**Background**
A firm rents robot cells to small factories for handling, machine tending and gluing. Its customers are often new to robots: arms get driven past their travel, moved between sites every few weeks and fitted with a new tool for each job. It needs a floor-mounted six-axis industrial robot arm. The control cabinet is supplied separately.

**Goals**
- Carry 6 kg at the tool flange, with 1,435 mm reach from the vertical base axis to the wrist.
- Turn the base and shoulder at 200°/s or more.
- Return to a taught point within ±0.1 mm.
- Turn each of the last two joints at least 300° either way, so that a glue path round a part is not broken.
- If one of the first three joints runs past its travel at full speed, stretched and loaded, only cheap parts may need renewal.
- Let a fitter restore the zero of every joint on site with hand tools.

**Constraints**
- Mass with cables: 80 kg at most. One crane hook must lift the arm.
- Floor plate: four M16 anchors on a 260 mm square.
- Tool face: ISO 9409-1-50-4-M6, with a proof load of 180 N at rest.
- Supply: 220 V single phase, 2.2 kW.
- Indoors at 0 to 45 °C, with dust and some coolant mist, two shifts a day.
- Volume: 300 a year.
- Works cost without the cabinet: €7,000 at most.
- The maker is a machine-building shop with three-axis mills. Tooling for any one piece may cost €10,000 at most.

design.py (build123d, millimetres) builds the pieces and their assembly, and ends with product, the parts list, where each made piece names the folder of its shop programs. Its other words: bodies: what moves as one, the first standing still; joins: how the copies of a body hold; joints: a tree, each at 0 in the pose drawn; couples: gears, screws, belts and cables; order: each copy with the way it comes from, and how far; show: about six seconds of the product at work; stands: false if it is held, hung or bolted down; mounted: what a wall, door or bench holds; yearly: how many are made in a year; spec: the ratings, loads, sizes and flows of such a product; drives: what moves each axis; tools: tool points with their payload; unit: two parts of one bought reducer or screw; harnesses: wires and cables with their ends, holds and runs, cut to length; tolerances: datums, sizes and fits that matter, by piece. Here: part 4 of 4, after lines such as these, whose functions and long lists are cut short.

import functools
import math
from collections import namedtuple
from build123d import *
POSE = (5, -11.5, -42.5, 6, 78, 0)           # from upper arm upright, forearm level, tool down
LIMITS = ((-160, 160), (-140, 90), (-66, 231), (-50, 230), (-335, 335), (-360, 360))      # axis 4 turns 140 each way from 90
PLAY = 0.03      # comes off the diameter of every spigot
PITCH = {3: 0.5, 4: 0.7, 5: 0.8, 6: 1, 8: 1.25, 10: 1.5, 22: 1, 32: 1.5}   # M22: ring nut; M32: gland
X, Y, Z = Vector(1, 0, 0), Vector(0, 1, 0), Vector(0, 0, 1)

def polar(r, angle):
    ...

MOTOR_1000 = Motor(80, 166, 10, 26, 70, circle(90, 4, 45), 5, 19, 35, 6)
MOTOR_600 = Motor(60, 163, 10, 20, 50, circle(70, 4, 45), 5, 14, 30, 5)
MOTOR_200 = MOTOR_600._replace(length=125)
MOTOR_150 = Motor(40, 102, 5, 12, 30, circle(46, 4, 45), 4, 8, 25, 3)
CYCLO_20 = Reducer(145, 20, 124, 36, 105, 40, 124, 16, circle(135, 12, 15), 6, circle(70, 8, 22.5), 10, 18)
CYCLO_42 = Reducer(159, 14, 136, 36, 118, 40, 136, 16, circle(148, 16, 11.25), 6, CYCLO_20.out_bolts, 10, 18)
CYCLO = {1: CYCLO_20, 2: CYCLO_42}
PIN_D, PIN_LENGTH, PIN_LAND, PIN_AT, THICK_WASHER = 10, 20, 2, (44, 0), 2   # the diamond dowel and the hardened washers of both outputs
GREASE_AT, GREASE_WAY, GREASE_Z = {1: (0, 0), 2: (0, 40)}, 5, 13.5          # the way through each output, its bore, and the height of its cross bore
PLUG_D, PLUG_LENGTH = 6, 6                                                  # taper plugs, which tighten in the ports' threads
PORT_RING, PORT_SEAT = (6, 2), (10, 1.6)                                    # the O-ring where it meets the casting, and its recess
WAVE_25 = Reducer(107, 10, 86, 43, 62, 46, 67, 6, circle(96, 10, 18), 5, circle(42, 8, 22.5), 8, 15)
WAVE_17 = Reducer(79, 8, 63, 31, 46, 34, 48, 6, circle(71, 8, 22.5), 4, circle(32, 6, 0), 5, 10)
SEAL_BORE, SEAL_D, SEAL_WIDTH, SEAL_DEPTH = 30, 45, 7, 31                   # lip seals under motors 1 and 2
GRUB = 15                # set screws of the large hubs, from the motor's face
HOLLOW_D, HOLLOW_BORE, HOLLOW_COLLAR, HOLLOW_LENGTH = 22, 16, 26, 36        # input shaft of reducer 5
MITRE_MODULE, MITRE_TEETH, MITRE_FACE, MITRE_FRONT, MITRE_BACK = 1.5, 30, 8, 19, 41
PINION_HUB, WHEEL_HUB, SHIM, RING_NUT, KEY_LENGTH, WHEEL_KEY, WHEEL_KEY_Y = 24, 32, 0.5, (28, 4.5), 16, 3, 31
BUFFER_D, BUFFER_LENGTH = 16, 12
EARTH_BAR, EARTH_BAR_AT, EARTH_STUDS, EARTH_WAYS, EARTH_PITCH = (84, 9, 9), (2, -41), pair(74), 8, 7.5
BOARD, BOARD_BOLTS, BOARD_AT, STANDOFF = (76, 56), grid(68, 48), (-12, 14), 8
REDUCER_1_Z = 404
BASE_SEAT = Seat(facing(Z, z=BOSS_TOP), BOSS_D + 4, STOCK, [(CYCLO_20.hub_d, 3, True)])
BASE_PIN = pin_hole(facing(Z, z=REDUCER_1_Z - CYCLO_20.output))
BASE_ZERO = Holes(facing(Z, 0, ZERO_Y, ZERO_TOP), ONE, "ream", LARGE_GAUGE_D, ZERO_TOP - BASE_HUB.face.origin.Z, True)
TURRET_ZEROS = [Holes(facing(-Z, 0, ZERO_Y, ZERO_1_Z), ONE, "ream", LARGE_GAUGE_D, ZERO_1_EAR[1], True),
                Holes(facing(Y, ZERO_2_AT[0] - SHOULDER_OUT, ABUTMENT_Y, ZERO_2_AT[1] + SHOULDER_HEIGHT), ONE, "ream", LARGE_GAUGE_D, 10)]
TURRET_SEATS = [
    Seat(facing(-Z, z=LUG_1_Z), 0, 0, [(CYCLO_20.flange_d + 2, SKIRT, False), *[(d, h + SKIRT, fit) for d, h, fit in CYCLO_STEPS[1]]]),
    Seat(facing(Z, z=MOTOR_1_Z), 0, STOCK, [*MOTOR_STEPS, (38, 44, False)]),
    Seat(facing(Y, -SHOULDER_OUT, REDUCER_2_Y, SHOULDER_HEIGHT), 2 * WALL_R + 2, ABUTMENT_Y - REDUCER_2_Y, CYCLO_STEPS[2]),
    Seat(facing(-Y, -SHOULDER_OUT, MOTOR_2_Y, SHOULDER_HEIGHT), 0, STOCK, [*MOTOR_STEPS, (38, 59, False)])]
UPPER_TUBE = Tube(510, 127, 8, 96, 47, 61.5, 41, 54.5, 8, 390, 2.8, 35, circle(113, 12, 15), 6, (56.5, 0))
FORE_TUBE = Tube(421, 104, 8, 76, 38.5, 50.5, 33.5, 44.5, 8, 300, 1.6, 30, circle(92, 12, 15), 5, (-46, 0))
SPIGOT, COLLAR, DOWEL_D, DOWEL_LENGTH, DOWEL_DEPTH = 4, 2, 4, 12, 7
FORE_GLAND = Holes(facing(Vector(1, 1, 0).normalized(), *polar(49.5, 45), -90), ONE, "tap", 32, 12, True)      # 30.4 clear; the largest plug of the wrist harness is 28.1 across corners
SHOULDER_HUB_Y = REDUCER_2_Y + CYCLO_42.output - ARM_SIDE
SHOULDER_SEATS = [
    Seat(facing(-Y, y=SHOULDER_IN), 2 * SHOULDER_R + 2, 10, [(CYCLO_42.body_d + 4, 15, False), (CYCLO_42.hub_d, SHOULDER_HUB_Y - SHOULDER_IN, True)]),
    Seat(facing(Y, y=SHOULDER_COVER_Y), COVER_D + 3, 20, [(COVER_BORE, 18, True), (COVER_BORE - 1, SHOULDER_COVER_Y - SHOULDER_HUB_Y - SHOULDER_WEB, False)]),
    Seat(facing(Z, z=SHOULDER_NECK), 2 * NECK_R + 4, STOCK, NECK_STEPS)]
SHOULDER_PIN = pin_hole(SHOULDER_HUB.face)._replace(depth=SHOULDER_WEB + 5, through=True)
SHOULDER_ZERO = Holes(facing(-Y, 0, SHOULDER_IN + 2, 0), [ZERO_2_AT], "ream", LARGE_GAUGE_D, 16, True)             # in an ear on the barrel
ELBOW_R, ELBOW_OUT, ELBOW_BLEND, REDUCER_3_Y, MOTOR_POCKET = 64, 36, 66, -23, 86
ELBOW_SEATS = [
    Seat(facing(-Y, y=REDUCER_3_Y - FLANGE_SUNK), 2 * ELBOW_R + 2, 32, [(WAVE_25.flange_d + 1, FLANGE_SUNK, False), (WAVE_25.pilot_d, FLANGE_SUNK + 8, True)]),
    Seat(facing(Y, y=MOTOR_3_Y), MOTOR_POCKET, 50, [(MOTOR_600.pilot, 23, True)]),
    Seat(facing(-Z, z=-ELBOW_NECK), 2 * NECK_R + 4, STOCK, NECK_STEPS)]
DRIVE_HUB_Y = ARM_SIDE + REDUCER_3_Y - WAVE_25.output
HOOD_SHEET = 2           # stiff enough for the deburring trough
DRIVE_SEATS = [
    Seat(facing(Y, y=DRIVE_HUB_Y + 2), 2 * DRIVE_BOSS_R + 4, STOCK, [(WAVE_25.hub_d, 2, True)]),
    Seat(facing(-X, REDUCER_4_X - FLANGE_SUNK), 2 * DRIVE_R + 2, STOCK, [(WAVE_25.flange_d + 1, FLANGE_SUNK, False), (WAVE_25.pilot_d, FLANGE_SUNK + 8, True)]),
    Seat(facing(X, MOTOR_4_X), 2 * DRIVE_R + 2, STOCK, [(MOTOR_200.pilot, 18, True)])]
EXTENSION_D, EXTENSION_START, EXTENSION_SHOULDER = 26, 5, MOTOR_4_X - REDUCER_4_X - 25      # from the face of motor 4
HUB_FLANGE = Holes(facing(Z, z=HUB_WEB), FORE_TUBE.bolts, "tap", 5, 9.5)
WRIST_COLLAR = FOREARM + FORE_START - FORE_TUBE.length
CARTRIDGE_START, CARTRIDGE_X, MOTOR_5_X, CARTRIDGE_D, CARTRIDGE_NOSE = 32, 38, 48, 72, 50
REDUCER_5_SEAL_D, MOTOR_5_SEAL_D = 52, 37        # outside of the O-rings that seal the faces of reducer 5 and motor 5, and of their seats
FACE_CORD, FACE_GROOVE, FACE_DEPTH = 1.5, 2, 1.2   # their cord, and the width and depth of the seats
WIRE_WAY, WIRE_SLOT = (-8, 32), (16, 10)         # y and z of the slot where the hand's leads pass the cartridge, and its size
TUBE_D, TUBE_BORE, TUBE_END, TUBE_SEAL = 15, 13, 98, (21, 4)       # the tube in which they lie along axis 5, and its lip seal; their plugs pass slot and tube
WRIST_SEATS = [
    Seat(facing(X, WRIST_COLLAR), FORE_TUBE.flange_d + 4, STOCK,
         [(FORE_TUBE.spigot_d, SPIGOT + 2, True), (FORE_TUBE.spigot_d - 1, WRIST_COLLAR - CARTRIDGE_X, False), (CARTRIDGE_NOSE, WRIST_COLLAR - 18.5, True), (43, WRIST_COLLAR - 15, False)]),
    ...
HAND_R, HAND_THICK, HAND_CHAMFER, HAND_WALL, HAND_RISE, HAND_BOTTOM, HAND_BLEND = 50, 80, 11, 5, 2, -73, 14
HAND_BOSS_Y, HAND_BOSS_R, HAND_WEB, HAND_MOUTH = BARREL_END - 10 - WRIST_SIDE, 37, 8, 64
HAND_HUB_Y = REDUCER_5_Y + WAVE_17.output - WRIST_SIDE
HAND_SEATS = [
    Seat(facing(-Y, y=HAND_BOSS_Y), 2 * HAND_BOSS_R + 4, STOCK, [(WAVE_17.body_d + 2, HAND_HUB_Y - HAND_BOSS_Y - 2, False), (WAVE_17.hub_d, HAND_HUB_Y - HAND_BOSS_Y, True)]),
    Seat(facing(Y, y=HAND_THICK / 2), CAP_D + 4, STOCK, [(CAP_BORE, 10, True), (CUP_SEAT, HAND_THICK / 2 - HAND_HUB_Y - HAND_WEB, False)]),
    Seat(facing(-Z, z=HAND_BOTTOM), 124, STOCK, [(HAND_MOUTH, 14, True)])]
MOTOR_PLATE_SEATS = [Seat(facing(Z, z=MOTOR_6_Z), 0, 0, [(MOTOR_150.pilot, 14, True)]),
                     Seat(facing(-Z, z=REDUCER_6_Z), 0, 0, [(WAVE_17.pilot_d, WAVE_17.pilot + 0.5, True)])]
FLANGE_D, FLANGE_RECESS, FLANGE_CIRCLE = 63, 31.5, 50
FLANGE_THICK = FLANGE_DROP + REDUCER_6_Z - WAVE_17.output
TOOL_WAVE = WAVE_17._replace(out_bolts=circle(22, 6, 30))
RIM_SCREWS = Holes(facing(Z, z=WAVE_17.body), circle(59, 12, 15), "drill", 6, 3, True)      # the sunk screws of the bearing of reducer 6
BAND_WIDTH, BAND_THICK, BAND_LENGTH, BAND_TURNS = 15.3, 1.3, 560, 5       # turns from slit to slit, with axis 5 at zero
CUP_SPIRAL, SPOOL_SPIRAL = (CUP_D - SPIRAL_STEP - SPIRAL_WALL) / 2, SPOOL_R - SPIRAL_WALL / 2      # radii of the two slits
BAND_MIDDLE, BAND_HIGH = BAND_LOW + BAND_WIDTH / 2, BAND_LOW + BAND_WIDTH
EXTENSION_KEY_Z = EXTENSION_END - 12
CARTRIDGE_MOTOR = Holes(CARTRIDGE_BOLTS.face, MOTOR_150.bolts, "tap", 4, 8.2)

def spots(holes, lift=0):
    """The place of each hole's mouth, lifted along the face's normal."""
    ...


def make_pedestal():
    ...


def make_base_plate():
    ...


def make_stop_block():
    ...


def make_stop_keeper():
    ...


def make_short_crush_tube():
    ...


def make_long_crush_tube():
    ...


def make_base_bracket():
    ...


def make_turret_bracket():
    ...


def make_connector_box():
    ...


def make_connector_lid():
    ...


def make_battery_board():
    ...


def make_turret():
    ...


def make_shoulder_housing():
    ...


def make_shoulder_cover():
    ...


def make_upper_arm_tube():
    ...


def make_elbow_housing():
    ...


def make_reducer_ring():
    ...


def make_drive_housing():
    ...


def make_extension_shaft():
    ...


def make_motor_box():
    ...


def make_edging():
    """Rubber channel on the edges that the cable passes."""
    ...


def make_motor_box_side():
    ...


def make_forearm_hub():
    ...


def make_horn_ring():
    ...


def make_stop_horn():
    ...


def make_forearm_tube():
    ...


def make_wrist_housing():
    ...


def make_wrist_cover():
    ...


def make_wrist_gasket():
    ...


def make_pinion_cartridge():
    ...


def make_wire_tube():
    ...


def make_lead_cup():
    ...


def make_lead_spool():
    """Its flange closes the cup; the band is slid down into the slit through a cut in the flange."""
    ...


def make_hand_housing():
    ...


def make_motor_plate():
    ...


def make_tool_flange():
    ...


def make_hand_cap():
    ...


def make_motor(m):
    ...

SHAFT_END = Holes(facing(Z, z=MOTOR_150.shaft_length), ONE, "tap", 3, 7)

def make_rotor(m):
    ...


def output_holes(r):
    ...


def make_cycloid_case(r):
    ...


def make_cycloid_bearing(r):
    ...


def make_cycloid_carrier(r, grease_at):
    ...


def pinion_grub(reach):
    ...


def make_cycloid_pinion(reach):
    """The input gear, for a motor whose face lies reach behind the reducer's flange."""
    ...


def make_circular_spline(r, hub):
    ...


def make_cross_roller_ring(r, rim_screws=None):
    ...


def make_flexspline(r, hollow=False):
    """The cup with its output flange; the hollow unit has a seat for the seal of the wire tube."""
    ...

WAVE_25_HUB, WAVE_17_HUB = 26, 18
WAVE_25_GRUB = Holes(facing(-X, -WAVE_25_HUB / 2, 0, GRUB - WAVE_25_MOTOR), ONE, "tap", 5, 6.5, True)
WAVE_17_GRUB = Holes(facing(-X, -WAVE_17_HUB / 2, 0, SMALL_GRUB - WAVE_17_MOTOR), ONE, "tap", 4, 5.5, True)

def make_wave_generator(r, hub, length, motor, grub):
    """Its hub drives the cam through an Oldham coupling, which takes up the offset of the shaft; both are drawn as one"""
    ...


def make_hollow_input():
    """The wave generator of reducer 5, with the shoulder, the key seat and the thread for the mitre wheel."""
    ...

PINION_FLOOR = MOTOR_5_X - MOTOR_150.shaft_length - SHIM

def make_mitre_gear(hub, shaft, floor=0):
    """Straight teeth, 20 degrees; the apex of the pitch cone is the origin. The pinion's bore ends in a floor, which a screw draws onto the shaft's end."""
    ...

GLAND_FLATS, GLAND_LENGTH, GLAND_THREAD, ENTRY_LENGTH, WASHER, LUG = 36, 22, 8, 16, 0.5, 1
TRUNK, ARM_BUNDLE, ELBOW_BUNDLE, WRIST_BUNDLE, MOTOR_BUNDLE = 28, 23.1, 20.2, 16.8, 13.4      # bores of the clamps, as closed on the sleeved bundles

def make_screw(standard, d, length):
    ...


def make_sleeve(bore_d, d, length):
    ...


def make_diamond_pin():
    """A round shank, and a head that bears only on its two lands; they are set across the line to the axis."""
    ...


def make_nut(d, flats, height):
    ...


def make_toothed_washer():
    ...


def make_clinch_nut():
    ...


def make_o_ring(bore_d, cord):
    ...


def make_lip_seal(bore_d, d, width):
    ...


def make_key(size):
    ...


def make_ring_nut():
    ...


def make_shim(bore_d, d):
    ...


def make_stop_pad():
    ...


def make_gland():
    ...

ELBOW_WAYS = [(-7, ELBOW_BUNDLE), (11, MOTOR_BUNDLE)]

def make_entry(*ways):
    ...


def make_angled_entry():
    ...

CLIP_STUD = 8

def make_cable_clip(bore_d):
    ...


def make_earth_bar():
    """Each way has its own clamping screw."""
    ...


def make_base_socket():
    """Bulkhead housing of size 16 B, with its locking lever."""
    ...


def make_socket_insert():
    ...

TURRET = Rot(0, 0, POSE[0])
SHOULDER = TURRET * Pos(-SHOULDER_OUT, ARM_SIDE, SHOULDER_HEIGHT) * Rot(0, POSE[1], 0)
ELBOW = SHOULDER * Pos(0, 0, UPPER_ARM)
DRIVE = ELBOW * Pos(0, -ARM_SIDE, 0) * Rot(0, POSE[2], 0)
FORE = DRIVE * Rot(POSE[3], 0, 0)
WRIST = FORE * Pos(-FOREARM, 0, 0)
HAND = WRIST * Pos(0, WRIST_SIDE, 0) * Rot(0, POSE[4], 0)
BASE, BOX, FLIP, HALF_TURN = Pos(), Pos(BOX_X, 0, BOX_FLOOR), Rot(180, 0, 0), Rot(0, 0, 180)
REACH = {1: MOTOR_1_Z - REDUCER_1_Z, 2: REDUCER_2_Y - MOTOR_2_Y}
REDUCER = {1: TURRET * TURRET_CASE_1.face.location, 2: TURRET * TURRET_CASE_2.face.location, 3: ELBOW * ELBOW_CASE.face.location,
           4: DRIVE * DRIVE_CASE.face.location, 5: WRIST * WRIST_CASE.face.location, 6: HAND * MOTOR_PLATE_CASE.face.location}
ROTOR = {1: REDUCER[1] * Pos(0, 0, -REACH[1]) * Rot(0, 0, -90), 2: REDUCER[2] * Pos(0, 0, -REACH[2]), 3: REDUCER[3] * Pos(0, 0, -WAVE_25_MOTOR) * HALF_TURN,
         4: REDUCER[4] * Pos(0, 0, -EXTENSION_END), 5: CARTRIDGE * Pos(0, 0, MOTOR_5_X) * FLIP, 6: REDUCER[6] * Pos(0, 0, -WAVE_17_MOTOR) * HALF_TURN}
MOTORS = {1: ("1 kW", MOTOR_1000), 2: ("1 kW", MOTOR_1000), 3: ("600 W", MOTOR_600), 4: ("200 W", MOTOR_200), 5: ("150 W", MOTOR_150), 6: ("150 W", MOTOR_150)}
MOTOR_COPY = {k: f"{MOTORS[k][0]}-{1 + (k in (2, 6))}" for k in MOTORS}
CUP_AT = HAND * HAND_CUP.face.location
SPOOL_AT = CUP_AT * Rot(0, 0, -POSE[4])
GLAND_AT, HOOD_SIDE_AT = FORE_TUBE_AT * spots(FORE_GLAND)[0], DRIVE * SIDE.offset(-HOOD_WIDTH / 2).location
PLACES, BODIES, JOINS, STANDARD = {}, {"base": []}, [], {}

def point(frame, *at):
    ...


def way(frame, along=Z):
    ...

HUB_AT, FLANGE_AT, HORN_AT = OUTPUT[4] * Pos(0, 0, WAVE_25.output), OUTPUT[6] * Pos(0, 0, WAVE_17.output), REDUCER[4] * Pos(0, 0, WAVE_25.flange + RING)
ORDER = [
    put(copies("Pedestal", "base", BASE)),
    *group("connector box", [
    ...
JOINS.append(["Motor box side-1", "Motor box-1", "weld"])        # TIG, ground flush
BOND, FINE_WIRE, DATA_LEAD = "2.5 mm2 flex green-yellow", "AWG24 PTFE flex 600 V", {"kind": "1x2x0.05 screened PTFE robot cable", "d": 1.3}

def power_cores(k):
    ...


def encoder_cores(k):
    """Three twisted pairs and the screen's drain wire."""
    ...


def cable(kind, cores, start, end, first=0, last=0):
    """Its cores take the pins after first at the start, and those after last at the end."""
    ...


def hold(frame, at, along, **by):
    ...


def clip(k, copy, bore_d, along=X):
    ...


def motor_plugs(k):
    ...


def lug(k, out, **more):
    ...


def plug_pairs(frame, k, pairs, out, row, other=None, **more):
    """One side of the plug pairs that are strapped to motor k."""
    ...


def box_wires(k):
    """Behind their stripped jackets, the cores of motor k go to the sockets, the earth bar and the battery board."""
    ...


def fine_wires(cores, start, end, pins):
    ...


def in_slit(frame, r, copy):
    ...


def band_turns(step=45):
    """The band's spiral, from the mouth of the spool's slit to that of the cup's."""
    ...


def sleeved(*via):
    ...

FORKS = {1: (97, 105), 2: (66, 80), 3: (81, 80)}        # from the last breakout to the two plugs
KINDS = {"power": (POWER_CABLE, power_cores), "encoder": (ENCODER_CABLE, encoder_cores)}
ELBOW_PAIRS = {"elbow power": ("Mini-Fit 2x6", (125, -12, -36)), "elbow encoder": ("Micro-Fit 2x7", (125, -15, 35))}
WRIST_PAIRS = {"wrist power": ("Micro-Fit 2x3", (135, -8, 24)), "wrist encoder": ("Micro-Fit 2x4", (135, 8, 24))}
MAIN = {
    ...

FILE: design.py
    "runs": [
        ["power socket", 70, "power strip", 28, "box"], ["power strip", 90, point(BOX, 10, -18, 35), "earth bar"],
        ["encoder socket", 75, "encoder strip", 47, "box"], ["encoder strip", 85, point(BOX, -20, 22, 55), "battery"],
        sleeved("box", 21, "base entry", 150, "upright", 190, [-28, -58, 278], "top plate", 215, [150, -62, 325], "base tie"),
        sleeved("base tie", 920, [200, 170, 350], [350, 150, 250], [340, 30, 250], "turret tie"),                                    # loop of axis 1
        sleeved("turret tie", 38, "turret", 150, "wall"),
        sleeved("turret", 109, "fork1"), sleeved("turret", 200, point(TURRET, 125, -70, 505), "fork2"),
        sleeved("wall", 640, point(TURRET, 90, 220, 400), point(TURRET, 20, 260, 300), point(TURRET, -60, 245, 380), "shoulder"),     # loop of axis 2
        sleeved("shoulder", 705, point(SHOULDER, 0, 55, 0), point(SHOULDER, 0, 15, 0), point(SHOULDER, 0, -12, 70), point(SHOULDER, 0, 0, 350), "elbow", 145, "elbow entry"),
        sleeved("elbow", 145, "motor entry", 145, "fork3"),
        sleeved("elbow entry", 820, point(ELBOW, 260, -20, -100), point(ELBOW, 350, -70, 80), point(DRIVE, 290, 80, -20), "rear tie"),  # loop of axis 3
        sleeved("rear tie", 96, "fork4"),
        *[[f"fork{k}", length, f"{name}{k}"] for k, lengths in FORKS.items() for name, length in zip(KINDS, lengths)],
        *[["fork4", 180, point(DRIVE, 62, 38, side * 32), point(DRIVE, 52, 0, side * 44), point(DRIVE, 60, -34, side * 30), end] for side, end in ((1, "power4"), (-1, "encoder4"))],
        *[["fork4", length, point(DRIVE, 60, 42, side * 32), point(DRIVE, 68, 8, side * 48), end] for side, length, end in ((-1, 150, "elbow power"), (1, 135, "elbow encoder"))],
        ["fork4", 73, "elbow earth"]],
    "wires": [["PE", "power socket.32", "earth bar.8", BOND], ["PE", "earth bar.7", "elbow earth.1", BOND], *[wire for k in MOTORS for wire in box_wires(k)]],
    "cables": [cable(kind, cores(k), f"{name} strip", f"{name}{k}" if k < 5 else f"elbow {name}", len(cores(k)) * (k - 1), len(cores(k)) * (k == 6))
               for name, (kind, cores) in KINDS.items() for k in MOTORS]}
WRIST_HARNESS = {
    "name": "Wrist", "after": "Earth screw-1",
    "ends": {**plug_pairs(DRIVE, 4, ELBOW_PAIRS, X, Y, "Main", after="Earth screw-5"), "elbow earth": lug(5, Y, after="Earth screw-5"),
             **motor_plugs(5), **plug_pairs(WRIST, 5, WRIST_PAIRS, X, Y, "Hand"), "wrist earth": lug(2, -Y)},
    "holds": {
        "box": hold(DRIVE, (20, 52, 52), -X, body="elbow"),
        "elbow clip": clip(3, "Elbow clip-1", WRIST_BUNDLE, -X) | {"after": "Forearm gland-1"},
        "forearm gland": hold(GLAND_AT, (0, 0, (GLAND_LENGTH - GLAND_THREAD) / 2), -Z, by="Forearm gland-1", after="Forearm gland-1"),
        "forearm": hold(WRIST, (245, 0, 0), -X, body="forearm"),
        "motor": hold(WRIST, (135, MOTOR_150.frame / 2 + 2, -8), -X, tie="Servo motor 150 W-1")},
    "runs": [
        ["elbow power", 255, point(DRIVE, 172, 20, -38), point(DRIVE, 160, 45, 0), point(DRIVE, 110, 52, 52), "box"], ["elbow encoder", 218, point(DRIVE, 166, 12, 48), point(DRIVE, 120, 42, 56), "box"],
        ["elbow earth", 48, "box"],
        sleeved("box", 54, "elbow clip"),
        sleeved("elbow clip", 740, point(DRIVE, -170, 75, 110), point(DRIVE, -280, 120, 20), point(FORE, -220, 110, -90), "forearm gland"),   # loop of axis 4
        sleeved("forearm gland", 170, "forearm"),
        ["forearm", 140, point(WRIST, 160, -6, -25), "power5"], ["forearm", 145, point(WRIST, 160, 6, -25), "encoder5"],
        ["forearm", 110, "wrist power"], ["forearm", 110, "wrist encoder"], ["forearm", 120, "motor", 95, point(WRIST, 80, 25, -14), "wrist earth"]],
    "wires": [["PE", "elbow earth.1", "wrist earth.1", BOND]],
    "cables": [cable(kind, cores(k), f"elbow {name}", end, len(cores(k)) * (k - 5)) for name, (kind, cores) in KINDS.items() for k, end in ((5, f"{name}5"), (6, f"wrist {name}"))]}
# Loose wires of 1 mm lie still in the wire tube, and fill a tenth of it. From spool to cup they are bonded into a greased band, which axis 5 only bends;
# a shrunk sleeve at each end of the band wedges it in its slit. The set is made on the bench, and is drawn in and out with its plugs on and the band curled along its length.
HAND_LEADS = {
    "name": "Hand", "after": "Earth screw-1",
    "ends": {**plug_pairs(WRIST, 5, WRIST_PAIRS, -X, Y), "wrist earth": lug(1, Y), "hand earth": lug(3, Y, after="Earth screw-3"),
             **{name: end | {"after": "@axis 6"} for name, end in motor_plugs(6).items()}},
    "holds": {"motor 5": hold(WRIST, (85, -6, MOTOR_150.frame / 2 + 3), X, tie="Servo motor 150 W-1", after="Lead spool-1"),
              "spool": in_slit(SPOOL_AT, SPOOL_SPIRAL, "Lead spool-1"), "cup": in_slit(CUP_AT, CUP_SPIRAL, "Lead cup-1"),
              "band start": hold(SPOOL_AT, (-4, -6.5, BAND_MIDDLE), (1, -1, 0), body="forearm", row=way(SPOOL_AT)),
              "band end": hold(CUP_AT, (26, 12, BAND_MIDDLE), Y, body="hand", row=way(CUP_AT)),
              "earth tie": hold(HAND, (-8, MOTOR_150.frame / 2 + 1.5, -28), -Z, tie="Servo motor 150 W-2", after="Earth screw-3"),
              "motor 6": hold(HAND, (17, 20, 10), Z, tie="Servo motor 150 W-2", after="@axis 6")},
    "runs": [["motor 5", 44, "wrist power"], ["motor 5", 45, "wrist encoder"], ["motor 5", 80, point(WRIST, 100, -17, 20), point(WRIST, 75, -24, 16), "wrist earth"],
             {"via": ["motor 5", 222, point(WRIST, 46, *WIRE_WAY), point(WRIST, 22, *WIRE_WAY), point(WRIST, 2, -7, 14), point(WRIST, 0, 8, 0), point(SPOOL_AT, -2, 3, 0), point(SPOOL_AT, -5, -2, 13), "band start"], "cover": "ties"},
             {"via": ["band start", 18, point(SPOOL_AT, 2, -8, BAND_MIDDLE), "spool", BAND_LENGTH, *band_turns(), "cup", 16.5, "band end"], "cover": "bonded"},
             ["band end", 92, point(HAND, 26, -8, -32), "motor 6"],
             *[["motor 6", length, point(HAND, 10, 23, 34), f"{name}6"] for name, length in zip(KINDS, (65, 75))],
             ["motor 6", 110, point(HAND, 10, 23, 32), point(HAND, -15, 23, 25), point(HAND, -17, 22, -12), "earth tie", 45, "hand earth"]],
    "wires": [*fine_wires(power_cores(6), "wrist power", "power6", range(1, 7)), *fine_wires(encoder_cores(6), "wrist encoder", "encoder6", (1, 2, 6, 7)),
              *[["PE", "wrist earth.1", "hand earth.1", f"{FINE_WIRE} green-yellow"]] * 4],          # crimped together in lugs for 0.5 to 1 mm2
    "cables": [cable(DATA_LEAD, encoder_cores(6)[2:5], "wrist encoder", "encoder6", 2, 2)]}
HARNESSES = [MAIN, WRIST_HARNESS, HAND_LEADS]


# ---------------------------------------------------------------- the robot
def placed(piece, shape):
    return [at * shape for at in PLACES[piece]]


if __name__ == "__main__":
    assembly = Compound(children=[
        *placed("Pedestal", make_pedestal()),  # Pedestal
        *placed("Base plate", make_base_plate()),  # Base plate
        *placed("Turret", make_turret()),  # Turret
        *placed("Shoulder housing", make_shoulder_housing()),  # Shoulder housing
        *placed("Elbow housing", make_elbow_housing()),  # Elbow housing
        *placed("Drive housing", make_drive_housing()),  # Drive housing
        *placed("Wrist housing", make_wrist_housing()),  # Wrist housing
        *placed("Hand housing", make_hand_housing()),  # Hand housing
        *placed("Upper arm tube", make_upper_arm_tube()),  # Upper arm tube
        *placed("Forearm tube", make_forearm_tube()),  # Forearm tube
        *placed("Shoulder cover", make_shoulder_cover()),  # Shoulder cover
        *placed("Reducer ring", make_reducer_ring()),  # Reducer ring
        *placed("Horn ring", make_horn_ring()),  # Horn ring
        *placed("Forearm hub", make_forearm_hub()),  # Forearm hub
        *placed("Wrist cover", make_wrist_cover()),  # Wrist cover
        *placed("Hand cap", make_hand_cap()),  # Hand cap
        *placed("Motor plate", make_motor_plate()),  # Motor plate
        *placed("Pinion cartridge", make_pinion_cartridge()),  # Pinion cartridge
        *placed("Wire tube", make_wire_tube()),  # Wire tube
        *placed("Lead cup", make_lead_cup()),  # Lead cup
        *placed("Lead spool", make_lead_spool()),  # Lead spool
        *placed("Motor box", make_motor_box()),  # Motor box
        *placed("Motor box side", make_motor_box_side()),  # Motor box side
        *placed("Connector box", make_connector_box()),  # Connector box
        *placed("Connector lid", make_connector_lid()),  # Connector lid
        *placed("Base bracket", make_base_bracket()),  # Base bracket
        *placed("Turret bracket", make_turret_bracket()),  # Turret bracket
        *placed("Stop block", make_stop_block()),  # Stop block
        *placed("Stop keeper", make_stop_keeper()),  # Stop keeper
        *placed("Short crush tube", make_short_crush_tube()),  # Short crush tube
        *placed("Long crush tube", make_long_crush_tube()),  # Long crush tube
        *placed("Extension shaft", make_extension_shaft()),  # Extension shaft
        *placed("Stop horn", make_stop_horn()),  # Stop horn
        *placed("Tool flange", make_tool_flange()),  # Tool flange
        *placed("Wrist gasket", make_wrist_gasket()),  # Wrist gasket
        *placed("Battery board", make_battery_board()),  # Battery board
        *placed("Servo motor 1 kW", make_motor(MOTOR_1000)),  # Servo motor 1 kW
        *placed("Motor rotor 1 kW", make_rotor(MOTOR_1000)),  # Motor rotor 1 kW
        *placed("Servo motor 600 W", make_motor(MOTOR_600)),  # Servo motor 600 W
        *placed("Motor rotor 600 W", make_rotor(MOTOR_600)),  # Motor rotor 600 W
        *placed("Servo motor 200 W", make_motor(MOTOR_200)),  # Servo motor 200 W
        *placed("Motor rotor 200 W", make_rotor(MOTOR_200)),  # Motor rotor 200 W
        *placed("Servo motor 150 W", make_motor(MOTOR_150)),  # Servo motor 150 W
        *placed("Motor rotor 150 W", make_rotor(MOTOR_150)),  # Motor rotor 150 W
        *placed("Cycloid case 1", make_cycloid_case(CYCLO_20)),  # Cycloid case 1
        *placed("Cycloid main bearing 1", make_cycloid_bearing(CYCLO_20)),  # Cycloid main bearing 1
        *placed("Cycloid carrier 1", make_cycloid_carrier(CYCLO_20, GREASE_AT[1])),  # Cycloid carrier 1
        *placed("Cycloid case 2", make_cycloid_case(CYCLO_42)),  # Cycloid case 2
        *placed("Cycloid main bearing 2", make_cycloid_bearing(CYCLO_42)),  # Cycloid main bearing 2
        *placed("Cycloid carrier 2", make_cycloid_carrier(CYCLO_42, GREASE_AT[2])),  # Cycloid carrier 2
        *placed("Axis 1 pinion", make_cycloid_pinion(REACH[1])),  # Axis 1 pinion
        *placed("Axis 2 pinion", make_cycloid_pinion(REACH[2])),  # Axis 2 pinion
        *placed("Circular spline 25", make_circular_spline(WAVE_25, WAVE_25_HUB)),  # Circular spline 25
        *placed("Cross roller bearing 25", make_cross_roller_ring(WAVE_25)),  # Cross roller bearing 25
        *placed("Flexspline 25", make_flexspline(WAVE_25)),  # Flexspline 25
        *placed("Wave generator 25", make_wave_generator(WAVE_25, WAVE_25_HUB, 24, MOTOR_600, WAVE_25_GRUB)),  # Wave generator 25
        *placed("Circular spline 17 hollow", make_circular_spline(WAVE_17, HOLLOW_COLLAR)),  # Circular spline 17 hollow
        *placed("Cross roller bearing 17 hollow", make_cross_roller_ring(WAVE_17)),  # Cross roller bearing 17 hollow
        *placed("Flexspline 17 hollow", make_flexspline(WAVE_17, hollow=True)),  # Flexspline 17 hollow
        *placed("Wave generator 17 hollow", make_hollow_input()),  # Wave generator 17 hollow
        *placed("Circular spline 17", make_circular_spline(WAVE_17, WAVE_17_HUB)),  # Circular spline 17
        *placed("Cross roller bearing 17", make_cross_roller_ring(WAVE_17, RIM_SCREWS)),  # Cross roller bearing 17
        *placed("Flexspline 17", make_flexspline(TOOL_WAVE)),  # Flexspline 17
        *placed("Wave generator 17", make_wave_generator(WAVE_17, WAVE_17_HUB, 15.8, MOTOR_150, WAVE_17_GRUB)),  # Wave generator 17
        *placed("Mitre pinion", make_mitre_gear(PINION_HUB, MOTOR_150.shaft, PINION_FLOOR)),  # Mitre pinion
        *placed("Mitre wheel", make_mitre_gear(WHEEL_HUB, HOLLOW_D)),  # Mitre wheel
        *placed("Pinion shim", make_shim(3, 6)),  # Pinion shim
        *placed("Wheel shim", make_shim(HOLLOW_D, 30)),  # Wheel shim
        *placed("Wheel key", make_key(WHEEL_KEY)),  # Wheel key
        *placed("Ring nut", make_ring_nut()),  # Ring nut
        *placed("Lip seal", make_lip_seal(SEAL_BORE, SEAL_D, SEAL_WIDTH)),  # Lip seal
        *placed("Tube seal", make_lip_seal(TUBE_D, *TUBE_SEAL)),  # Tube seal
        *placed("Reducer O-ring 1", make_o_ring(120, 2)),  # Reducer O-ring 1
        *placed("Reducer O-ring 2", make_o_ring(132, 2)),  # Reducer O-ring 2
        *placed("Reducer O-ring 5", make_o_ring(REDUCER_5_SEAL_D - 2 * FACE_CORD, FACE_CORD)),  # Reducer O-ring 5
        *placed("Motor O-ring", make_o_ring(MOTOR_5_SEAL_D - 2 * FACE_CORD, FACE_CORD)),  # Motor O-ring
        *placed("Cover O-ring", make_o_ring(89, 1.5)),  # Cover O-ring
        *placed("Cap O-ring", make_o_ring(53, 1.5)),  # Cap O-ring
        *placed("Cartridge O-ring", make_o_ring(47, 1.5)),  # Cartridge O-ring
        *placed("Port O-ring", make_o_ring(*PORT_RING)),  # Port O-ring
        *placed("Stop pad", make_stop_pad()),  # Stop pad
        *placed("Stop buffer", make_sleeve(8.1, BUFFER_D, BUFFER_LENGTH)),  # Stop buffer
        *placed("Parallel key", make_key(MOTOR_200.key)),  # Parallel key
        *placed("Dowel pin", make_sleeve(0, DOWEL_D, DOWEL_LENGTH)),  # Dowel pin
        *placed("Output dowel", make_diamond_pin()),  # Output dowel
        *placed("Hardened washer", make_sleeve(10.5, 20, THICK_WASHER)),  # Hardened washer
        *placed("Standoff", make_sleeve(3, 4.2, STANDOFF)),  # Standoff
        *placed("Clinch nut", make_clinch_nut()),  # Clinch nut
        *placed("Earth stud", make_sleeve(0, 4, 16)),  # Earth stud
        *placed("Toothed lock washer", make_toothed_washer()),  # Toothed lock washer
        *placed("Earth bar", make_earth_bar()),  # Earth bar
        *placed("Earth nut", make_nut(4, 7, 3.2)),  # Earth nut
        *placed("Earth screw", make_screw("ISO4762", 4, 8)),  # Earth screw
        *placed("Power socket", make_base_socket()),  # Power socket
        *placed("Power insert", make_socket_insert()),  # Power insert
        *placed("Encoder socket", make_base_socket()),  # Encoder socket
        *placed("Encoder insert", make_socket_insert()),  # Encoder insert
        *placed("Base cable entry", make_entry((0, TRUNK))),  # Base cable entry
        *placed("Shoulder cable entry", make_angled_entry()),  # Shoulder cable entry
        *placed("Elbow cable entry", make_entry(*ELBOW_WAYS)),  # Elbow cable entry
        *placed("Forearm gland", make_gland()),  # Forearm gland
        *placed("Edging", make_edging()),  # Edging
        *placed("Trunk clip", make_cable_clip(TRUNK)),  # Trunk clip
        *placed("Turret clip", make_cable_clip(ARM_BUNDLE)),  # Turret clip
        *placed("Elbow clip", make_cable_clip(WRIST_BUNDLE)),  # Elbow clip
        *placed("Cap screw M4x12", make_screw("ISO4762", 4, 12)),  # Cap screw M4x12
        *placed("Button screw M5x10 with thread lock", make_screw("ISO7380", 5, 10)),  # Button screw M5x10 with thread lock
        *placed("Button screw M3x8", make_screw("ISO7380", 3, 8)),  # Button screw M3x8
        *placed("Cap screw M6x30", make_screw("ISO4762", 6, 30)),  # Cap screw M6x30
        *placed("Button screw M8x20", make_screw("ISO7380", 8, 20)),  # Button screw M8x20
        *placed("Cap screw M3x10", make_screw("ISO4762", 3, 10)),  # Cap screw M3x10
        *placed("Cap screw M4x20", make_screw("ISO4762", 4, 20)),  # Cap screw M4x20
        *placed("Cap screw M10x30", make_screw("ISO4762", 10, 30)),  # Cap screw M10x30
        *placed("Cap screw M4x16", make_screw("ISO4762", 4, 16)),  # Cap screw M4x16
        *placed("Cap screw M10x25", make_screw("ISO4762", 10, 25)),  # Cap screw M10x25
        *placed("Grease plug", make_screw("ISO4026", PLUG_D, PLUG_LENGTH)),  # Grease plug
        *placed("Cap screw M5x20", make_screw("ISO4762", 5, 20)),  # Cap screw M5x20
        *placed("Set screw M5x5 with thread lock", make_screw("ISO4026", 5, 5)),  # Set screw M5x5 with thread lock
        *placed("Cap screw M6x20", make_screw("ISO4762", 6, 20)),  # Cap screw M6x20
        *placed("Cap screw M5x30", make_screw("ISO4762", 5, 30)),  # Cap screw M5x30
        *placed("Cap screw M8x25", make_screw("ISO4762", 8, 25)),  # Cap screw M8x25
        *placed("Cap screw M8x20", make_screw("ISO4762", 8, 20)),  # Cap screw M8x20
        *placed("Cap screw M5x16", make_screw("ISO4762", 5, 16)),  # Cap screw M5x16
        *placed("Set screw M4x4 with thread lock", make_screw("ISO4026", 4, 4)),  # Set screw M4x4 with thread lock
        *placed("Cap screw M5x12", make_screw("ISO4762", 5, 12)),  # Cap screw M5x12
        *placed("Countersunk screw M3x10", make_screw("ISO10642", 3, 10)),  # Countersunk screw M3x10
        *placed("Button screw M4x10", make_screw("ISO7380", 4, 10)),  # Button screw M4x10
        *placed("Button screw M4x8", make_screw("ISO7380", 4, 8)),  # Button screw M4x8
    ])


def made(material, finish, *names):
    return {name: {"folder": name.lower().replace(" ", "_"), "material": material, "finish": finish} for name in names}


def bought(name, grams, finish="steel", material="steel", tapped=None, **more):
    piece = {"bought": name, "grams": grams, "finish": finish, "material": material, **more}
    if tapped:
        piece["threads"] = [thread(tapped.d, point(at), point(at, 0, 0, -tapped.depth)) for at in spots(tapped)]
    return piece


def thread(d, start, end, male=False):
    return {"male": male, "d": d, "pitch": PITCH.get(d, 1.5), "from": start, "to": end}


def servo(size, frame, torque, rpm, brake, grams, shaft_end=None):
    name = f"AC servo motor {size}, 220 V, {frame} mm frame, {torque} N m, {rpm} rpm, with shaft seal, 24 V brake {brake} N m and absolute encoder"
    return {f"Servo motor {size}": bought(name, 0.8 * grams, CHARCOAL), f"Motor rotor {size}": bought(name, 0.2 * grams, tapped=shaft_end)}


def cycloid_unit(k, name, grams):
    return {f"Cycloid case {k}": bought(name, 0.31 * grams, "#3c3e3c paint"), f"Cycloid main bearing {k}": bought(name, 0.05 * grams),
            f"Cycloid carrier {k}": bought(name, 0.55 * grams, tapped=output_holes(CYCLO[k])), f"Axis {k} pinion": bought(name, 0.04 * grams, tapped=pinion_grub(REACH[k]))}


def wave_unit(size, name, r, grams, finish, grub=None):
    return {f"Circular spline {size}": bought(name, 0.3 * grams, finish), f"Cross roller bearing {size}": bought(name, 0.3 * grams, finish),
            f"Flexspline {size}": bought(name, 0.28 * grams, tapped=output_holes(r)), f"Wave generator {size}": bought(name, 0.12 * grams, tapped=grub)}


def fit(face, d, depth, size, position=0.05):
    return {"at": point(face.location, *polar(d / 2, 50), -depth), "size": size, "position": position, "ra": 1.6}


def pin_place(holes):
    """The dowel's hole is reamed in the set-up that cuts the seat beside it."""
    return {"at": point(spots(holes, -PIN_LENGTH / 4)[0]), "d": holes.d, "position": 0.03}


def gauge_place(holes):
    """Each zero hole is reamed in the set-up that cuts the seat of its reducer."""
    return pin_place(holes) | {"size": "H7", "position": 0.05}


def drawing(datum, *fits, seats=()):
    """A piece's tolerances: the face that it seats on, and its fits; the first of them is the second datum."""
    bores = [fit(seat.face, d, top + 1.5, "H7") for seat in seats for (d, _, is_fit), (_, top, _) in zip(seat.steps, [(0, 0, False), *seat.steps]) if is_fit]
    features = [*bores, *fits]
    return {"general": "ISO 2768-mK", "datums": [list(datum), features[0]["at"]], "features": features}


TOLERANCES = {
    "Base plate": drawing((-45, 0, REDUCER_1_Z - CYCLO_20.output), pin_place(BASE_PIN), gauge_place(BASE_ZERO), seats=[BASE_SEAT]),
    "Turret": drawing((67, 0, REDUCER_1_Z), *map(gauge_place, TURRET_ZEROS), seats=TURRET_SEATS),
    "Shoulder housing": drawing((-45, SHOULDER_HUB_Y, 0), pin_place(SHOULDER_PIN), gauge_place(SHOULDER_ZERO), seats=SHOULDER_SEATS),
    "Elbow housing": drawing((40, REDUCER_3_Y, 0), seats=ELBOW_SEATS),
    "Drive housing": drawing((10, DRIVE_HUB_Y, 0), seats=DRIVE_SEATS),
    "Wrist housing": drawing((WRIST_COLLAR, 0, 46), seats=WRIST_SEATS),
    "Hand housing": drawing((0, HAND_HUB_Y, 20), seats=HAND_SEATS),
    "Motor plate": drawing((45, 0, HAND_BOTTOM), fit(Plane.XY, HAND_MOUTH - PLAY, -HAND_BOTTOM - 2, "h7"), seats=MOTOR_PLATE_SEATS),
    **{name: drawing((0, t.flange_d / 2 - 3, -t.length / 2), *[fit(Plane.XY, t.spigot_d - PLAY, end * (t.length / 2 + 2), "h7", 0.08) for end in (1, -1)])
       for name, t in (("Upper arm tube", UPPER_TUBE), ("Forearm tube", FORE_TUBE))},
    "Forearm hub": drawing((28, 0, 0), fit(Plane.XY, WAVE_25.hub_d, 1, "H7"), fit(HUB_FLANGE.face, FORE_TUBE.spigot_d, 2, "H7")),
    "Pinion cartridge": drawing((0, -30, CARTRIDGE_X), fit(Plane.XY, CARTRIDGE_NOSE - PLAY, 1 - CARTRIDGE_X, "h7"), fit(CARTRIDGE_MOTOR.face, MOTOR_150.pilot, 2, "H7")),
    "Extension shaft": drawing((-10, 0, EXTENSION_START), fit(Plane.XY.rotated((0, 0, 45)), MOTOR_200.shaft, -GRUB, "H7"),
                               fit(Plane.XY, MOTOR_200.shaft - PLAY, -EXTENSION_KEY_Z, "h6")),
    "Tool flange": drawing((20, 0, 0), fit(Plane.XY, WAVE_17.hub_d, 1, "H7"), fit(Plane.XY, FLANGE_RECESS, 3 - FLANGE_THICK, "H7")),
}


def hinge(name, on, moves, frame, along=Z, axis=None):
    joint = {"name": name, "type": "hinge", "on": on, "moves": moves, "at": point(frame), "axis": way(frame, along)}
    return joint | {"range": [end - POSE[axis - 1] for end in LIMITS[axis - 1]]} if axis else joint


def move(seconds, *angles):
    return {"move": {f"axis {k + 1}": angle - POSE[k] for k, angle in enumerate(angles)}, "seconds": seconds}


ORANGE, BLACK, CHARCOAL, SILVER = "#e0391f paint", "#262626 paint", "#303036 paint", "#c4c4c4 paint"
SCREW_FINISH = {"Cap screw M6x20": "steel", "Earth screw": "zinc steel", "Countersunk screw M3x10": ORANGE}
HOLLOW_UNIT = "strain wave reducer, size 17, ratio 100, 31 N m lasting and 70 at peak, with hollow input shaft in its own bearings, oil seal and cross roller bearing"

SOCKETS = {"Power": "heavy-duty connector 16 B, 32 pins and earth, 500 V 16 A", "Encoder": "heavy-duty connector 16 B, 40 pins, 250 V 10 A"}
LINKS = ("base", "turret", "upper arm", "elbow", "forearm", "hand", "flange")
# For each axis: the body that carries its motor, rated and peak torque at the joint, degrees a second.
# Rated is at most motor x ratio x 0.78, and no more than the reducer bears; peak is three times that, or less where the servo drive is set to the reducer's limit or, on axis 2, below it.
# Stretched out with 6 kg, the controller keeps the wrist's acceleration to 0.8 g: that is the limit of the size 25 reducers and of their bearings.
# The brakes of motors 1 and 2 are sized for the same limit: brake 2 holds 451 N m, 1.5 times the arm's weight, and when the supply fails it asks
# at most 172 of reducer 3's 178 N m, and 153 of the 156 N m of tilt of bearing 4. Gravity asks at most 90 of reducer 3's 113 N m of mean load.
DRIVES = {1: ("turret", 167, 412, 223), 2: ("turret", 349, 800, 223), 3: ("upper arm", 110, 178, 375),
          4: ("elbow", 39, 119, 375), 5: ("forearm", 31, 70, 200), 6: ("hand", 18, 44, 600)}

product = {
    "name": "Six-axis industrial robot arm, 6 kg, 1435 mm reach",
    "yearly": 300,
    "pieces": {
        # All castings are A356-T6, yield 165 MPa; the shop names the alloy without its temper
        **made("aluminium A356", BLACK, "Pedestal", "Base plate"),
        **made("aluminium A356", ORANGE, "Turret", "Shoulder housing", "Elbow housing", "Drive housing", "Wrist housing", "Hand housing"),
        **made("aluminium A356", SILVER, "Upper arm tube", "Forearm tube"),
        **made("aluminium 6061-T6", ORANGE, "Shoulder cover", "Reducer ring", "Horn ring", "Stop horn", "Forearm hub", "Wrist cover", "Hand cap", "Motor plate"),
        **made("aluminium 6061-T6", "aluminium", "Pinion cartridge"),
        **made("aluminium 5052-H32", ORANGE, "Motor box", "Motor box side"),
        **made("steel DC01", BLACK, "Connector box", "Connector lid", "Base bracket", "Turret bracket"),
        **made("steel C45", "blackened steel", "Stop block", "Stop keeper", "Extension shaft", "Tool flange"),
        **made("aluminium 6063-T6", "black anodised aluminium", "Short crush tube", "Long crush tube"),
        **made("stainless steel 304", "steel", "Wire tube"),
        **made("PA12", "white plastic", "Lead cup", "Lead spool"),
        **made("rubber NBR", "black rubber", "Wrist gasket"),
        **made("FR4", "green", "Battery board"),
        **servo("1 kW", 80, 3.18, 6000, 3.2, 3900), **servo("600 W", 60, 1.91, 5000, 2, 2000), **servo("200 W", 60, 0.64, 5000, 1.5, 1300),
        **servo("150 W", 40, 0.48, 5000, 0.48, 650, SHAFT_END),
        **cycloid_unit(1, "cycloidal reducer, RV-20E size, ratio 121, 167 N m rated and 412 at start and stop, 882 N m of tilt, with main bearings, oil seal and input gear", 5000),
        **cycloid_unit(2, "cycloidal reducer, RV-42N size, ratio 141, 412 N m rated and 1029 at start and stop, 1660 N m of tilt, with main bearings, oil seal and input gear", 6300),
        **wave_unit("25", "strain wave reducer, size 25, ratio 80, 82 N m rated, 113 as mean load and 178 at peak, sealed unit with Oldham hub and cross roller bearing for 156 N m of tilt",
                    WAVE_25, 1500, "#3c3e3c paint", WAVE_25_GRUB),
        **wave_unit("17 hollow", HOLLOW_UNIT, WAVE_17, 750, "steel"),
        "Wave generator 17 hollow": bought(HOLLOW_UNIT, 90, threads=[thread(HOLLOW_D, [0, 0, -HOLLOW_LENGTH], [0, 0, 6 - HOLLOW_LENGTH], True)]),
        **wave_unit("17", "strain wave reducer, size 17, ratio 50, 21 N m lasting and 44 at peak, sealed unit with Oldham hub and cross roller bearing", TOOL_WAVE, 680, ORANGE, WAVE_17_GRUB),
        **{name: bought(f"mitre gear, module {MITRE_MODULE}, {MITRE_TEETH} teeth, hardened, {kind} H7 with keyway", grams)
           for name, kind, grams in (("Mitre pinion", f"blind bore {MOTOR_150.shaft}", 125), ("Mitre wheel", f"bore {HOLLOW_D}", 120))},
        "Pinion shim": bought("shim DIN 988 3x6, chosen to set the mesh, 0.5 as drawn", 0.1), "Wheel shim": bought("shim DIN 988 22x30, chosen to set the mesh, 0.5 as drawn", 1.2),
        "Wheel key": bought("parallel key DIN 6885 A 3x3x16", 1), "Parallel key": bought("parallel key DIN 6885 A 5x5x16", 3),
        "Ring nut": bought("slotted ring nut M22x1", 9, threads=[thread(HOLLOW_D, [0, 0, 0], [0, 0, RING_NUT[1]])]),
        "Lip seal": bought("radial shaft seal 30x45x7, FKM", 10, "black rubber", "rubber FKM"), "Tube seal": bought("radial shaft seal 15x21x4", 2, "black rubber", "rubber NBR"),
        "Reducer O-ring 1": {"bought": "ORING 120x2"}, "Reducer O-ring 2": {"bought": "ORING 132x2"}, "Reducer O-ring 5": {"bought": "ORING 49x1.5"}, "Motor O-ring": {"bought": "ORING 34x1.5"},
        "Cover O-ring": {"bought": "ORING 89x1.5"}, "Cap O-ring": {"bought": "ORING 53x1.5"}, "Cartridge O-ring": {"bought": "ORING 47x1.5"}, "Port O-ring": {"bought": "ORING 6x2"},
        "Grease plug": bought(f"hexagon socket taper plug, thread DIN 158 M{PLUG_D}x{PITCH[PLUG_D]} taper 1:16, {PLUG_LENGTH} long", 1, "blackened steel",
                              threads=[thread(PLUG_D, [0, 0, 0], [0, 0, -PLUG_LENGTH], True)]),        # drawn without its taper
        "Stop pad": bought("press-in stop pad 15x5, polyurethane 92 Shore A on a knurled steel plug for a bore of 12", 5, "black rubber"),
        "Stop buffer": bought("stop collar 16x8.1x12: steel bush of 11 with a bonded polyurethane tyre", 6, "black rubber"),        # steel and polyurethane are drawn as one
        "Dowel pin": {"bought": f"ISO2338 {DOWEL_D}x{DOWEL_LENGTH}"},
        "Output dowel": bought(f"diamond locating pin {PIN_D}x{PIN_LENGTH}, hardened, shank m6, head {PIN_D - PLAY}", 10),
        "Hardened washer": {"bought": "ISO7089 M10"},        # 300 HV
        "Standoff": {"bought": f"STANDOFF M3x{STANDOFF}"}, "Clinch nut": {"bought": "CLINCH M4"},
        "Earth stud": {"bought": "STUD M4x16"}, "Earth nut": {"bought": "ISO4032 M4"},
        "Earth bar": bought(f"earth terminal bar, {EARTH_WAYS} ways to 4 mm2", 50, "brass", "brass"),
        "Toothed lock washer": bought("toothed lock washer DIN 6797 A 4.3", 0.1),
        **{f"{name} socket": bought(unit, 200, "grey paint", "aluminium") for name, unit in SOCKETS.items()},
        **{f"{name} insert": bought(unit, 80, "grey plastic", "PC V0") for name, unit in SOCKETS.items()},
        **{f"{name} cable entry": bought(f"split cable entry with flange and clamping insert, {kind}", grams, "black plastic", "PA6")
           for name, kind, grams in (("Base", "straight", 25), ("Shoulder", "90 degrees", 45), ("Elbow", "straight, two ways", 25))},
        "Forearm gland": bought("split cable gland M32x1.5", 28, "black plastic", "PA6", threads=[thread(FORE_GLAND.d, [0, 0, 0], [0, 0, -GLAND_THREAD], True)]),
        "Edging": bought(f"edge protector channel for {HOOD_SHEET} mm sheet, cut to length", 5, "black rubber", "rubber EPDM"),
        **{f"{name} clip": bought(f"hinged cable clamp {d:.0f} mm, rubber lined, with M6 stud", 15, "black plastic", "PA6", threads=[thread(6, [0, 0, 0], [0, 0, -CLIP_STUD], True)])
           for name, d in (("Trunk", TRUNK), ("Turret", ARM_BUNDLE), ("Elbow", WRIST_BUNDLE))},
        **{name: {"bought": size, "finish": SCREW_FINISH.get(name, "blackened steel")} for name, size in STANDARD.items()},
        # Cap screws are grade 12.9 and button screws 10.9, and all get medium thread lock; grease plugs get thread sealant
    },
    "bodies": BODIES,
    "joins": JOINS,
    "joints": [
        *[hinge(f"axis {k}", LINKS[k - 1], LINKS[k], REDUCER[k] * Pos(0, 0, middle), along, k)
          for k, along, middle in ((1, -Z, 6), (2, Z, 6), (3, -Z, 36), (4, -Z, 36), (5, Z, 24), (6, -Z, 24))],
        *[hinge(f"motor {k}", DRIVES[k][0], f"rotor {k}", ROTOR[k]) for k in ROTOR],
        hinge("wrist input", "forearm", "wrist input", REDUCER[5]),
    ],
    "couples": [
        {"follows": "motor 1", "drive": "axis 1", "ratio": 121, "between": ["Axis 1 pinion-1", "Cycloid carrier 1-1"], "unit": True},
        {"follows": "motor 2", "drive": "axis 2", "ratio": 141, "between": ["Axis 2 pinion-1", "Cycloid carrier 2-1"], "unit": True},
        {"follows": "motor 3", "drive": "axis 3", "ratio": 80, "between": ["Wave generator 25-1", "Flexspline 25-1"], "unit": True},
        {"follows": "motor 4", "drive": "axis 4", "ratio": 80, "between": ["Wave generator 25-2", "Flexspline 25-2"], "unit": True},
        {"follows": "wrist input", "drive": "axis 5", "ratio": -100, "between": ["Wave generator 17 hollow-1", "Flexspline 17 hollow-1"], "unit": True},
        {"follows": "motor 5", "drive": "wrist input", "ratio": 1, "between": ["Mitre pinion-1", "Mitre wheel-1"]},
        {"follows": "motor 6", "drive": "axis 6", "ratio": 50, "between": ["Wave generator 17-1", "Flexspline 17-1"], "unit": True},
    ],
    "drives": [{"joint": f"axis {k}", "by": [f"Servo motor {MOTOR_COPY[k]}", f"Motor rotor {MOTOR_COPY[k]}"], "rated": rated, "peak": peak, "speed": speed, "brake": True}
               for k, (_, rated, peak, speed) in DRIVES.items()],
    "tools": [{"on": "Tool flange-1", "at": point(FLANGE_AT, 0, 0, FLANGE_THICK), "payload_kg": 6}],
    "harnesses": HARNESSES,
    "tolerances": TOLERANCES,
    "order": ORDER,
    "show": [move(1.2, -75, -25, -5, 0, 30, 0), move(0.7, -75, -50, -5, 0, 55, 0), move(1.4, 10, 20, 15, 100, -90, 190),
             move(1.2, 95, -25, -5, 0, 30, -180), move(0.7, 95, -50, -5, 0, 55, -180), move(1.2, *POSE)],
    "stands": False,
    "mounted": ["Pedestal-1"],
    "spec": {"grams": 60000, "volts": 220, "watts": 2200, "celsius": [0, 45],
             "loads": [{"on": "Tool flange-1", "newtons": 180, "way": [0, 0, -1], "at": point(FLANGE_AT, 0, 0, FLANGE_THICK)}],      # proof load of the flange: three times the payload, at rest
             "mates": [["Tool flange-1", "PCD 50"], ["Pedestal-1", "holes 260"]]},
}
